**Kick-off: insulated combination pliers, 160 mm size**

Electricians want one tool in the pouch that holds, bends, twists and cuts wire, and that is safe if the conductor turns out to be live. We will make combination pliers for them, 50,000 a year.

**Size**
- Closed length within 5 mm of the nominal 160 mm.
- Closed head at most 27 mm wide and 12 mm thick, for wiring boxes. Closed tips at most 7 mm in either direction.
- Mass at most 220 g.

**Work**
- Cut 1.6 mm medium-hard steel wire with no more than 580 N on the handles, 85 mm from the pivot. That squeeze must leave no lasting set.
- Part the wire within 2 mm of one face of the head.
- Take cable up to 8 mm across in the cutter, with room for the cut end.
- Hold 0.1 mm sheet at the tips, and round work from 4 to 10 mm.
- Tips open at least 20 mm, with at most 0.2 mm of side play.

**Hand**
- One-handed use, often with damp or gloved hands.
- At least 80 mm of grip behind the guard.
- At most 70 mm across the handles when the 1.6 mm wire is in the cutter.

**Live work**
- Rated 1,000 V AC, each tool tested at 10,000 V, in the manner of IEC 60900.
- Guards stand at least 10 mm out from the back of the grip and 5 mm above the middle of its flat faces. At least 12 mm of insulation lies between the guard's hand side and bare steel.
- A grip must stay on under a 500 N pull.

**Shop and suppliers**
We are an ordinary hand-tool maker. In house or nearby we have casting, stamping, machining, moulding, dipping, forging, cold heading, grinding, welding, heat treatment, plating and assembly, and the usual stockists for fasteners, springs, bar, wire and resins.

---

## What the cut demands

The wire sets the loads. I estimate that 1.6 mm medium-hard wire needs about 2,360 N between the edges, to be confirmed by test cuts. The hand acts 85 mm from the pivot.

- Wire 16.4 mm from the pivot: 2,360 × 16.4 / 85 = 455 N at the hand, or about 500 N with friction. The limit is 580 N.
- The full 580 N with wire at the inner end of the edge, 11.3 mm out: 580 × 85 / 11.3 = 4,360 N on the edge. The pivot carries the sum, 4,940 N.

The other loads are the 500 N pull on a grip and the 10,000 V test.

## Dividing up 160 mm

The rear end needs 80 mm of grip, a guard, 12 mm of insulation ahead of the guard's hand side, and a neck. That puts the grip's end 116.5 mm behind the pivot and leaves 43 mm for the jaws.

Along the jaw, the work that needs most force sits nearest the pivot:

- cutter, 11.3 to 21.5 mm
- toothed hollow, 21.5 to 33 mm
- flat tip, 33 to 43 mm

| Choice | Alternative | Why it loses |
|---|---|---|
| Cutter beside the joint | Cutter near the tip, 38 mm out | 2,360 × 38 / 85 = 1,055 N at the hand |
| Edges near one face | Edges at mid-thickness, halves identical | Leaves about 5 mm of wire; the limit is 2 mm |
| Two half-thickness discs, lapped | One half passing through a slot in the other | Three leaves of 4 mm at most in a 12 mm head, and one half must be opened hot and closed round the other |
| Flush rivet | Screw | Can be adjusted, but needs locking against the swing of the joint |
| Grips moulded on | Dipped coating | A dip does not form a 10 mm guard |
| Grips moulded on | Push-on sleeves | A stiff sleeve will not pass a bowed, barbed shank |

There is no return spring. A finger between the handles opens the tool, and it lies shut in the pouch without a latch.

## A joint that swings but does not rock

Each half is cut to 5.25 mm at the joint, making a 10.5 mm head. The discs are 21 mm across, so broad faces resist rocking. Each disc turns between shoulders of the other half, with a seam of 0.2 mm at the jaw and 0.5 mm at the neck. Heel and neck are both cut at 14°, so they meet at 28° and form the opening stop. The tips are then 2 × 43 × sin 14° = 20.8 mm apart.

Setting a plain rivet would clamp both halves. This one has a shoulder that seats on the fixed half. Its journal is 3.25 mm long in a 3.23 mm bore, which leaves 0.02 mm of end play whatever the setting force. Journal clearance is 0.03 mm on diameter. The 7.02 mm tail is a press fit and is spun into a countersink.

Shear at the tail is 4,940 / 38.7 mm² = 128 MPa. Bearing on the journal is 4,940 / (8.47 × 3.03) = 192 MPa.

## Edges, hollow and tips

The edges meet on 0.08 mm lands and do not pass each other. A front bevel of 35° and a back bevel of 30° make a 65° wedge. The edge lies 1.4 mm under the face.

Behind it is a pocket 10 mm wide and at least 11.1 mm long with the jaws shut, which holds the cut end of a cable. Because both edges lie near the same face of the tool, one half has its edge on the side of its disc and the other on the side of its recess. The halves share an outline but are machined differently.

The hollow's crests stand 3.4 mm apart at the middle when shut, so a 4 mm rod is gripped before the edges touch. The tip teeth have a pitch of 0.975 mm. Their crests stay 0.04 mm apart, so the edges meet first and 0.1 mm sheet is still held.

## Shanks inside the insulation

The shanks bow outward for the hand and taper toward the end. At 28 mm behind the pivot the moment is 580 × 57 = 33 N·m. The rounded section there is 9.1 mm wide and 10.5 mm thick, with a modulus of about 95 mm³, so the stress is about 350 MPa. 42CrMo4 at 47 HRC yields at about 1,350 MPa.

Four barbs on each face, 0.6 to 0.8 mm proud, key the grip on. They present about 25 mm² to the pull: 500 / 25 = 20 MPa in the plastic, without counting the bow.

## Two plastics, two jobs

The hard body insulates and forms the guard and collar. The soft cushion gives friction to a damp hand. It is 1.2 mm thick over the outer half of the grip and the whole end, with 13 ribs standing 0.3 mm proud.

Melt pressure would push the free end of the shank sideways, so two mould pins steady it. They leave 4 × 1.2 mm slots, which the cushion plugs with over 3 mm of plastic above the steel.

## Making 50,000 a year

| Piece | Material | Process | What it asks of the shape |
|---|---|---|---|
| Fixed half, moving half | 42CrMo4, nickel-plated | Drop-forge, mill, broach the teeth, through-harden to 47 HRC, induction-harden edges and teeth to 56 HRC, grind, plate | One parting plane, 6° draft on the shank, rounded pocket corners, flat bevels a wheel can reach |
| Rivet | 23MnB4, nickel-plated | Cold-head, harden and grind the journal, spin the tail | Plain steps, soft tail |
| Grip body, 2 | PVC | Injection-mould on the shank | 2° draft, parting in the plane of the tool |
| Grip cushion, 2 | TPU | Second shot on the body | Even layer ending at a step, shallow ribs |

No finished parts are bought. Bar, wire and resin come from stockists, and through hardening is ordered from a heat treater.

## Order of assembly

1. Lay the two halves together, joint faces oiled.
2. Press the rivet in from the back until its shoulder seats.
3. Spin the tail into the countersink and dress it flush.
4. Work the joint free and check that the edges meet.
5. Mould both grip bodies, then both cushions.
6. Test at 10,000 V and make a trial cut.

## Check against the brief

| Target | Verdict |
|---|---|
| Length 160 ± 5 mm | Met: 159.5 mm |
| Head at most 27 × 12 mm | Met: 24 × 10.5 mm |
| Tips at most 7 mm | Met: 5 mm wide, 6 mm thick |
| Mass at most 220 g | Met: about 190 g |
| 1.6 mm wire at 580 N or less | To be tested; estimate 500 N at mid-edge. Missed at the edge's outer end, by estimate: 2,360 × 21.5 / 85 = 597 N before friction. The 65° wedge must be ground slimmer until test cuts there take at most 580 N at the hand; it may chip sooner, so those cuts must also leave the edges whole |
| No lasting set at 580 N | Missed at points: by estimate the sharp joint corners bed in on the first hard squeeze, see below. The shanks, at about 350 MPa, stay well under yield. Not shown for the rivet's soft tail: its bending in the lapped joint must be combined with the 128 MPa of shear and set against its yield before release |
| Cut within 2 mm of a face | Met: 1.4 mm |
| 8 mm cable | Met: pocket 10 × 11.1 mm; the open edges touch an 8 mm round 16 mm from the pivot, clear of the disc |
| 0.1 mm sheet; 4 to 10 mm rounds | Met on size: tip crests shut to 0.04 mm, and the hollow's middle goes from 3.4 mm shut to 16.5 mm open; holding force to be tested |
| Tips open 20 mm | Met: 20.8 mm |
| Side play at most 0.2 mm | To be tested; estimate 0.12 mm |
| 80 mm of grip | Met: 88 mm |
| 70 mm across the handles when cutting | Met: about 63 mm with the wire at the inner end of the edge |
| Guard 10 mm out, 5 mm above mid-face | Met: about 10.2 and 5.3 mm |
| 12 mm of insulation to bare steel | Met: over 12.5 mm |
| 10,000 V test | To be tested; behind the guard the plastic is about 2 mm at its thinnest |
| Rated 1,000 V, as IEC 60900 | Not shown: the type tests, such as impact, indentation, adhesion and flame, are still to be made |
| 500 N pull on a grip | To be tested; 20 MPa at the barbs |
| One-handed use, damp or gloved | To be tested, opening with a finger included |

Weak spots, accepted except where I name a change:

- **Joint corners.** The sharp inner corners will bed in slightly on the first hard squeeze. With wire at the inner end of the edge, I estimate 1,290 MPa at the foot of the moving jaw's shoulder, averaged over 0.5 mm; the very tip of the corner goes past yield. The corners need a radius, and the facing disc rims a chamfer to clear it, sized by a stress calculation to stay under yield at 580 N and checked for set after that squeeze; this costs a little of the faces that resist rocking. The model below still has these sharp corners and the 65° wedge, and both must be changed before it is released.
- **Through hardening.** The body depends on it. Without it the steel stays near 30 HRC and bends under abuse, so both hardnesses must be checked on the first pieces.
- **Edge length.** A run-out for the grinding wheel leaves 10.2 mm of edge meeting. On the moving half the land widens at the inner end.
- **Rust.** The rivet's spun end is dressed after plating, and the ground fits are masked. Both rely on oil.
- **Reach.** Fully open, the handles span about 94 mm, to be tried in gloves. With heel and neck cut at 18° the tips would open 26.6 mm, but the handles would span about 108 mm, more than many hands can close from.

design.py (build123d, millimetres) builds the pieces and their assembly, and ends with product, the parts list, where each made piece names the folder of its shop programs. Its other words: bodies: what moves as one, the first standing still; joins: how the copies of a body hold; joints: a tree, each at 0 in the pose drawn; holds_by: the pair that keeps a setting, or hand, or load; stops: copies that meet at the end of a range; order: each copy with the way it comes from, and how far; show: about six seconds of the product at work; stands: false if it is held, hung or bolted down; set: formed after fitting; yearly: how many are made in a year; spec: the ratings, loads, sizes and flows of such a product.

FILE: design.py
"""Insulated combination pliers, 160 mm: two forged halves on a flush rivet, with two-shot grips moulded on."""
import functools
import math

from build123d import *


# Each piece lies about the pivot: the jaws shut on x = 0, jaw toward +y, handle toward -y, joint face on z = 0.
OPEN = 21
SHOULDER = 14  # angle of the jaw's heel and of the neck's shoulder, which meet at twice this opening
FAR = 150  # beyond any piece

# Head
HEAD_T, TIP_T = 10.5, 6
DISC_R, NOTCH_R, TIP_R = 10.5, 1, 1
JAW_SEAM, NECK_SEAM = 0.2, 0.5  # between a disc and the other half's shoulders
JAW_W, TIP_W, NECK_X = 12, 2.5, 2.8
RIDGE_Y, CUTTER_Y, FLAT_Y, TIP_Y = 16.5, 21.5, 33, 43
FACE = HEAD_T / 2
HEEL_Y = JAW_W * math.tan(math.radians(SHOULDER))
NOSE = math.degrees(math.atan((HEAD_T - TIP_T) / 2 / (TIP_Y - CUTTER_Y)))
JAW_BACK = [(-TIP_W, TIP_Y), (-JAW_W, RIDGE_Y), (-JAW_W, HEEL_Y)]
NECK_BACK = [(JAW_W, -HEEL_Y), (JAW_W, -12), (17, -22)]  # the neck's milled sides run out inside the collar
BEVEL, BEVEL_LINE = 45, [(-11.5, 2), (-8.5, CUTTER_Y), (0.5, 44)]  # where the outer bevel meets the plane of the face

# Teeth: coarse in the hollow, fine on the flat jaw
HOLLOW, COARSE_N, COARSE_H = 1.7, 6, 0.7
FINE_N, FINE_H, FINE_LAND = 10, 0.3, 0.25
FINE_PITCH = (TIP_Y - FINE_LAND - FLAT_Y) / FINE_N
TIP_GAP = 0.02  # the ground crests stand back just so far that the cutting edges meet first
COARSE = [(-HOLLOW * (1 - (k / COARSE_N - 1) ** 2) - COARSE_H * (k % 2), CUTTER_Y + (FLAT_Y - CUTTER_Y) * k / 2 / COARSE_N) for k in range(2 * COARSE_N)]
FINE_TOOTH = [(0, 0), (0, FINE_LAND), (FINE_H, (FINE_PITCH + FINE_LAND) / 2)]
FINE = [(-TIP_GAP - depth, FLAT_Y + k * FINE_PITCH + along) for k in range(FINE_N + 1) for depth, along in FINE_TOOTH][:-1]

# Side cutter. The pocket behind it runs from the joint to the hollow's first groove, and holds the cut end of 8 mm cable with the jaws shut.
CUTTER_W = 2
FRONT_BEVEL, BACK_BEVEL, LAND = 35, 30, 0.08  # a wedge of 65 degrees
POCKET_W, POCKET_R, BLADE_W, ROOT_R = 5, 4, 4.5, 0.5
LIP_X = 3  # the shoulder that the pocket opens onto is cut off square here
ROOT = [(-0.1, 11.1), (0, 11.3)]  # run-out for the wheel at the root of the edge
EDGE_Z = FACE - CUTTER_W * math.tan(math.radians(FRONT_BEVEL))
BLADE_SLOPE = BLADE_W / math.cos(math.radians(BACK_BEVEL))
POCKET_Z = EDGE_Z - LAND - (BLADE_W - ROOT_R) * math.tan(math.radians(BACK_BEVEL))

# Rivet: its shoulder seats on the fixed half, so that setting the tail leaves the moving half free
TAIL_D, SINK_D, BORE_D, LEAD_IN = 7, 9.5, 8.5, 0.2
RIVET_HEAD_D, RIVET_HEAD_H, SEAT_D = 11, 2, 11.4
PLAY, END_PLAY, TIGHT = 0.03, 0.02, 0.02  # between ground faces; the tail is pressed in
SEAT_H = RIVET_HEAD_H + END_PLAY

# Handle, as sections: y, inner x, outer x, height above the parting plane
FORGE_DRAFT, MOULD_DRAFT = 6, 2
SHANK = [(-1, 0, 14, 9.5), (-14, 1.4, 13.6, 7.5), (-28, 5.5, 14.6, 5.4), (-43, 10.3, 18.6, 4.9), (-59, 14.7, 22.1, 4.3), (-75, 15.8, 22.6, 3.6),
         (-91, 13.8, 20.4, 3), (-107, 11.5, 17.5, 2.5)]
SHANK_END = [SHANK[-1], (-110, 11.7, 16.5, 2), (-111.5, 12.7, 15, 1)]
BARBS = [(19, -76, 4.4), (18.2, -83, 4.1), (17.1, -90, 3.8), (16, -97, 3.4)]  # x, y, height: forged on both faces, they key the grip on
BARB_W, BARB_L, BARB_R = 5, 3.5, 1
GRIP = [(-24, 2.3, 16, 7.7), (-41, 7.3, 21, 7.7), (-58, 12, 25, 7.5), (-74, 13.2, 26, 7.1), (-91, 11, 24, 6.6), (-107, 8.7, 21.2, 6.2)]  # heights
GRIP_END = [GRIP[-1], (-111, 8.3, 20.5, 5.9), (-114, 8.3, 18.8, 5.1), (-115.8, 9, 16.6, 3.8), (-116.5, 10.3, 14.6, 2.2)]

# Guard and collar, square to the neck. The guard stands at least 10 above the grip's back and 5 above its faces, as on tools to IEC 60900.
GUARD_AT, GUARD_TURN = (2, -25), 15
GUARD_L, GUARD_ROOT, GUARD_TIP, GUARD_EDGE = 24, 8, 6, 1.2
GUARD_H, GUARD_DRAFT, GUARD_CORNERS = 13, 6, (6, 8)
COLLAR = [(10, 1.8, 15.2, 7.5), (9, 1.3, 15.4, 8), (7, 1, 15.2, 8), (5, 0.8, 15.4, 8.3), (3.5, 0.7, 16.5, 9), (2, 0.9, 19, 10)]  # heights
GUARD_PLACE = Pos(*GUARD_AT) * Rot(Z=GUARD_TURN)

# Cushion: a soft second shot in a recess of the hard body, ribbed across its back
CUSHION_T = 1.2
BORDER = [(21, -28.5), (16, -32), (14, -39), (15.5, -50), (18.5, -60), (21.5, -72), (21, -84), (17, -96), (12.5, -104)]
BORDER_END = [(11, -105), (5, -104.5)]
STEADY_AT, STEADY_W, STEADY_L = (14.3, -109), 4, 1.2  # two pins centre the shank's end in the first shot; the cushion plugs their holes
RIBS, RIB_FIRST, RIB_PITCH = 13, 12, 6
RIB = [(-1.8, -9, -0.4, 4.8), (0, -9, 0.3, 5.5), (1.8, -9, -0.4, 4.8)]  # sections, from the grip's back


def polar(radius, angle):
    return Vector(radius, 0).rotate(Axis.Z, angle)


def handle(draft, *runs, full=2):
    """A smooth bar through runs of rounded sections whose sides lean in from the parting plane. The more full, the squarer."""
    with BuildPart() as bar:
        for rows in runs:
            for y, x0, x1, height in rows:
                top = height / (1 - 0.25 ** full)
                lean = top * math.tan(math.radians(draft))
                with BuildSketch(Plane.XZ.offset(-y)):
                    with BuildLine():
                        Bezier((x0, 0), *[(x0 + lean, top)] * full, *[(x1 - lean, top)] * full, (x1, 0))
                        mirror(about=Plane.XZ)
                    make_face()
            loft()
    return bar.part


def facets():
    """The planes of the nose's taper and of the two outer bevels, on one face of the head."""
    lines = [((1, CUTTER_Y), (0, CUTTER_Y), NOSE), *((b, a, BEVEL) for a, b in zip(BEVEL_LINE, BEVEL_LINE[1:]))]
    return [Plane((*a, FACE), z_dir=Vector(0, 0, 1).rotate(Axis((0, 0, 0), Vector(b) - Vector(a)), angle)) for a, b, angle in lines]


def notch_corners(sketch):
    """Where the heel and the neck's shoulder meet the joint's rim."""
    return [sketch.vertices().sort_by_distance(polar(DISC_R, angle))[0] for angle in (180 - SHOULDER, -SHOULDER)]


def cutter_span(side):
    """The front bevel runs from the disc's rim, or from inside the recess, into the first groove of the hollow."""
    return DISC_R if side > 0 else DISC_R - NECK_SEAM, COARSE[1][1]


def pocket_span(side):
    """The pocket's length, and the y of its middle."""
    start = DISC_R if side > 0 else ROOT[1][1]  # a blade that lies over the recess keeps a wall under its root, which ties it to the disc
    end = COARSE[1][1]
    return end - start, (start + end) / 2


@functools.cache
def forged_shank():
    """The bowed bar with its barbs."""
    with BuildPart() as body:
        for x, y, height in BARBS:
            with BuildSketch(Pos(x, y)):
                SlotOverall(BARB_W, BARB_L)
            extrude(amount=height, taper=FORGE_DRAFT)
            fillet(faces(Select.LAST).sort_by(Axis.Z)[-1].edges(), BARB_R)
        mirror(about=Plane.XY)
        add(handle(FORGE_DRAFT, SHANK, SHANK_END))
    return body.part


@functools.cache
def shank():
    """As forged, but for the faces and sides of its neck."""
    with BuildPart() as body:
        add(forged_shank())
        with BuildSketch():
            Polygon((NECK_X, -HEEL_Y), *NECK_BACK, (FAR, -FAR), (NECK_X, -FAR), align=None)
        extrude(amount=FACE, both=True, mode=Mode.INTERSECT)
    return body.part


def half(side):
    """A half without its bore. Side 1 has the cutting edge on the side of its disc, side -1 on the side of its recess."""
    root, end = cutter_span(side)
    pocket_l, pocket_y = pocket_span(side)
    with BuildPart() as body:
        with BuildSketch() as outline:  # jaw, neck's shoulder and disc
            Polygon((0, 0), *ROOT, *COARSE, *FINE, *JAW_BACK, align=None)
            fillet(outline.vertices().sort_by_distance(JAW_BACK[0])[0], TIP_R)
            Polygon((0, 0), NECK_BACK[0], (JAW_W, -2 * HEEL_Y), align=None)
            Circle(DISC_R)
            fillet(notch_corners(outline), NOTCH_R)
            fillet(outline.vertices().sort_by_distance((0, DISC_R))[0], ROOT_R)
        extrude(amount=FACE)
        for facet in facets():
            split(bisect_by=facet, keep=Keep.BOTTOM)
        mirror(about=Plane.XY)
        add(shank())
        with BuildSketch() as recess:  # for the other half's disc
            Circle(DISC_R + NECK_SEAM)
            split(bisect_by=Plane.XZ)
            Circle(DISC_R + JAW_SEAM)
            with PolarLocations(0, 2):
                Polygon((0, 0), polar(FAR, -SHOULDER), polar(FAR, SHOULDER), align=None)
            fillet(notch_corners(recess), NOTCH_R)
            if side > 0:
                Rectangle(2 * LIP_X, pocket_y, align=(Align.CENTER, Align.MIN))
        extrude(amount=-FACE, mode=Mode.SUBTRACT)
        with BuildSketch(Plane.XZ.offset(-root)):  # front bevel of the cutter
            Polygon((0, side * EDGE_Z), (0, side * FACE), (-CUTTER_W, side * FACE), align=None)
        extrude(amount=end - root, dir=(0, 1, 0), mode=Mode.SUBTRACT)
        with BuildSketch(Plane((0, pocket_y, side * POCKET_Z), x_dir=(0, 1, 0), z_dir=(0, 0, -side))):  # pocket
            RectangleRounded(pocket_l, 2 * POCKET_W, POCKET_R)
        extrude(amount=HEAD_T, mode=Mode.SUBTRACT)
        into_pocket = Vector(0, 0, -side).rotate(Axis.Y, -side * BACK_BEVEL)
        with BuildPart(mode=Mode.SUBTRACT):  # back bevel
            with BuildSketch(Plane((0, pocket_y, side * (EDGE_Z - LAND)), x_dir=(0, 1, 0), z_dir=into_pocket)):
                RectangleRounded(pocket_l, 2 * BLADE_SLOPE, POCKET_R)
            extrude(amount=POCKET_W)
            fillet(faces().sort_by(Axis((0, 0, 0), into_pocket))[0].edges(), ROOT_R)
    return body.part


def bore_edges(d):
    return edges().filter_by(GeomType.CIRCLE).filter_by(lambda edge: edge.is_closed and math.isclose(2 * edge.radius, d)).sort_by(Axis.Z)


def make_fixed_half():
    with BuildPart() as body:
        add(half(1))
        with Locations((0, 0, FACE)):
            CounterSinkHole(TAIL_D / 2, SINK_D / 2, counter_sink_angle=90)
        chamfer(bore_edges(TAIL_D)[0], LEAD_IN)
    return body.part


def make_moving_half():
    with BuildPart() as body:
        add(half(-1))
        with Locations((0, 0, FACE)):
            CounterBoreHole(BORE_D / 2, SEAT_D / 2, SEAT_H)
        chamfer(bore_edges(BORE_D)[-1], LEAD_IN)
    return body.part


def make_rivet():
    """As set: head, journal, and the tail upset flush into the fixed half's countersink."""
    journal, tail, under = (BORE_D - PLAY) / 2, (TAIL_D + TIGHT) / 2, RIVET_HEAD_H - FACE
    with BuildPart() as body:
        with BuildSketch(Plane.XZ):
            Polygon((0, -FACE), (RIVET_HEAD_D / 2, -FACE), (RIVET_HEAD_D / 2, under), (journal, under), (journal, 0), (tail, 0),
                    (tail, FACE - SINK_D / 2 + tail), (SINK_D / 2, FACE), (0, FACE), align=None)
        revolve(axis=Axis.Z)
    return body.part


@functools.cache
def guard():
    """The slip guard, with the collar ahead of it."""
    with BuildPart() as body:
        with BuildSketch():
            Polygon((0, -GUARD_ROOT / 2), (GUARD_L, -GUARD_TIP / 2), (GUARD_L, GUARD_TIP / 2), (0, GUARD_ROOT / 2), align=None)
        extrude(amount=GUARD_H, taper=GUARD_DRAFT)
        for end, radius in zip((0, -1), GUARD_CORNERS):
            fillet(body.edges().filter_by(Axis.Y).group_by(Axis.Z)[-1].sort_by(Axis.X)[end], radius)
        fillet(body.edges().filter_by(Axis.Y, reverse=True).filter_by(lambda edge: edge.center().Z > 1), GUARD_EDGE)
        mirror(about=Plane.XY)
        add(handle(MOULD_DRAFT, COLLAR, full=3))
    return GUARD_PLACE * body.part


@functools.cache
def cushion_room():
    """All that lies beyond the cushion's border and outside the hard core, and the holes of the steadying pins."""
    core = [[(y + CUSHION_T * (y < GRIP[-1][0]), x0 + CUSHION_T, x1 - CUSHION_T, height - CUSHION_T) for y, x0, x1, height in rows] for rows in (GRIP, GRIP_END)]
    with BuildPart() as body:
        with BuildSketch():
            with BuildLine():
                Spline(BORDER)
                Polyline(BORDER[-1], *BORDER_END, (0, -FAR), (FAR, -FAR), BORDER[0])
            make_face()
        extrude(amount=GUARD_H, both=True)
        add(handle(MOULD_DRAFT, *core), mode=Mode.SUBTRACT)
        with BuildSketch(Pos(*STEADY_AT)):
            SlotOverall(STEADY_W, STEADY_L)
        extrude(amount=GUARD_H / 2, both=True, taper=-MOULD_DRAFT)
    return body.part


@functools.cache
def first_shot():
    """The outer form of the grip body."""
    with BuildPart() as body:
        add(handle(MOULD_DRAFT, GRIP, GRIP_END))
        add(cushion_room(), mode=Mode.SUBTRACT)
        add(guard())
    return body.part


@functools.cache
def second_shot():
    """The outer form of the finished grip, behind its guard."""
    with BuildPart() as body:
        add(handle(MOULD_DRAFT, GRIP, GRIP_END))
        back = body.edges().sort_by(SortBy.LENGTH)[-2:].sort_by(Axis.X)[-1]
        spots = [(RIB_FIRST + k * RIB_PITCH) / back.length for k in range(RIBS)]
        rib = handle(MOULD_DRAFT, RIB)
        with Locations([Plane(back @ t, x_dir=(back % t).rotate(Axis.Z, 90), z_dir=(0, 0, 1)) for t in spots]):
            add(rib)
    return body.part


def make_grip_body():
    with BuildPart() as body:
        add(first_shot())
        add(shank(), mode=Mode.SUBTRACT)
    return body.part


def make_grip_cushion():
    with BuildPart() as body:
        add(second_shot())
        add(cushion_room(), mode=Mode.INTERSECT)
        add(shank(), mode=Mode.SUBTRACT)
    return body.part


PIVOT = (0, 0, 112.7)
UPRIGHT = Location(PIVOT, (90, 0, 0))
FRONT = UPRIGHT * Rot(Z=OPEN / 2)
BACK = UPRIGHT * Rot(Y=180) * Rot(Z=OPEN / 2)
SHUT, WIDE = -OPEN, 2 * SHOULDER - OPEN

if __name__ == "__main__":
    grip_body, grip_cushion = make_grip_body(), make_grip_cushion()
    assembly = Compound(children=[
        FRONT * make_fixed_half(),  # Fixed half-1
        BACK * make_moving_half(),  # Moving half-1
        FRONT * make_rivet(),  # Rivet-1
        *[place * grip_body for place in (FRONT, BACK)],  # Grip body
        *[place * grip_cushion for place in (FRONT, BACK)],  # Grip cushion
    ])

product = {
    "name": "Insulated combination pliers, 160 mm",
    "yearly": 50000,
    "pieces": {
        "Fixed half": {"folder": "fixed_half", "material": "alloy steel 42CrMo4", "finish": "nickel"},
        "Moving half": {"folder": "moving_half", "material": "alloy steel 42CrMo4", "finish": "nickel"},
        "Rivet": {"folder": "rivet", "material": "bolt steel 23MnB4", "finish": "nickel", "set": True},
        "Grip body": {"folder": "grip_body", "material": "PVC", "finish": "#fa4838 plastic"},
        "Grip cushion": {"folder": "grip_cushion", "material": "TPU", "finish": "#fdc84b plastic"},
    },
    "bodies": {"fixed": ["Fixed half-1", "Rivet-1", "Grip body-1", "Grip cushion-1"], "moving": ["Moving half-1", "Grip body-2", "Grip cushion-2"]},
    "joins": [["Rivet-1", "Fixed half-1", "press"], ["Rivet-1", "Fixed half-1", "stake"],
              ["Grip body-1", "Fixed half-1", "overmould"], ["Grip cushion-1", "Grip body-1", "overmould"],
              ["Grip body-2", "Moving half-1", "overmould"], ["Grip cushion-2", "Grip body-2", "overmould"]],
    "joints": [{"name": "pivot", "type": "hinge", "on": "fixed", "moves": "moving", "at": PIVOT, "axis": [0, 1, 0], "range": [SHUT, WIDE], "holds_by": "hand"}],
    "stops": [{"joint": "pivot", "at": end, "between": ["Moving half-1", "Fixed half-1"]} for end in (SHUT, WIDE)],  # edge on edge; heels on necks
    "order": [{"put": ["Fixed half-1"]},
              {"put": ["Moving half-1"], "from": [0, 1, 0], "travel": 20},
              {"put": ["Rivet-1"], "from": [0, 1, 0], "travel": 20},  # with a drop of oil on the journal and the joint faces
              # The grips are not pushed on: each shot is moulded in place on the riveted pliers
              {"put": ["Grip body-1", "Grip body-2"], "from": [0, 0, -1], "travel": 110},
              {"put": ["Grip cushion-1", "Grip cushion-2"], "from": [0, 0, -1], "travel": 110}],
    "show": [{"move": {"pivot": WIDE}, "seconds": 1}, {"move": {"pivot": SHUT}, "seconds": 1.5}, {"move": {"pivot": WIDE / 2}, "seconds": 1.2},
             {"move": {"pivot": SHUT}, "seconds": 1.2}, {"move": {"pivot": 0}, "seconds": 1.1}],
    "stands": False,
    "spec": {"size": [82, 26, 155], "grams": 190,
             "loads": [{"joint": "pivot", "newtons": 580},  # the squeeze that cuts 1.6 mm medium-hard wire
                       {"on": "Grip body-1", "newtons": 500, "way": [0, 0, -1]}]},  # pull-off test of a grip
}
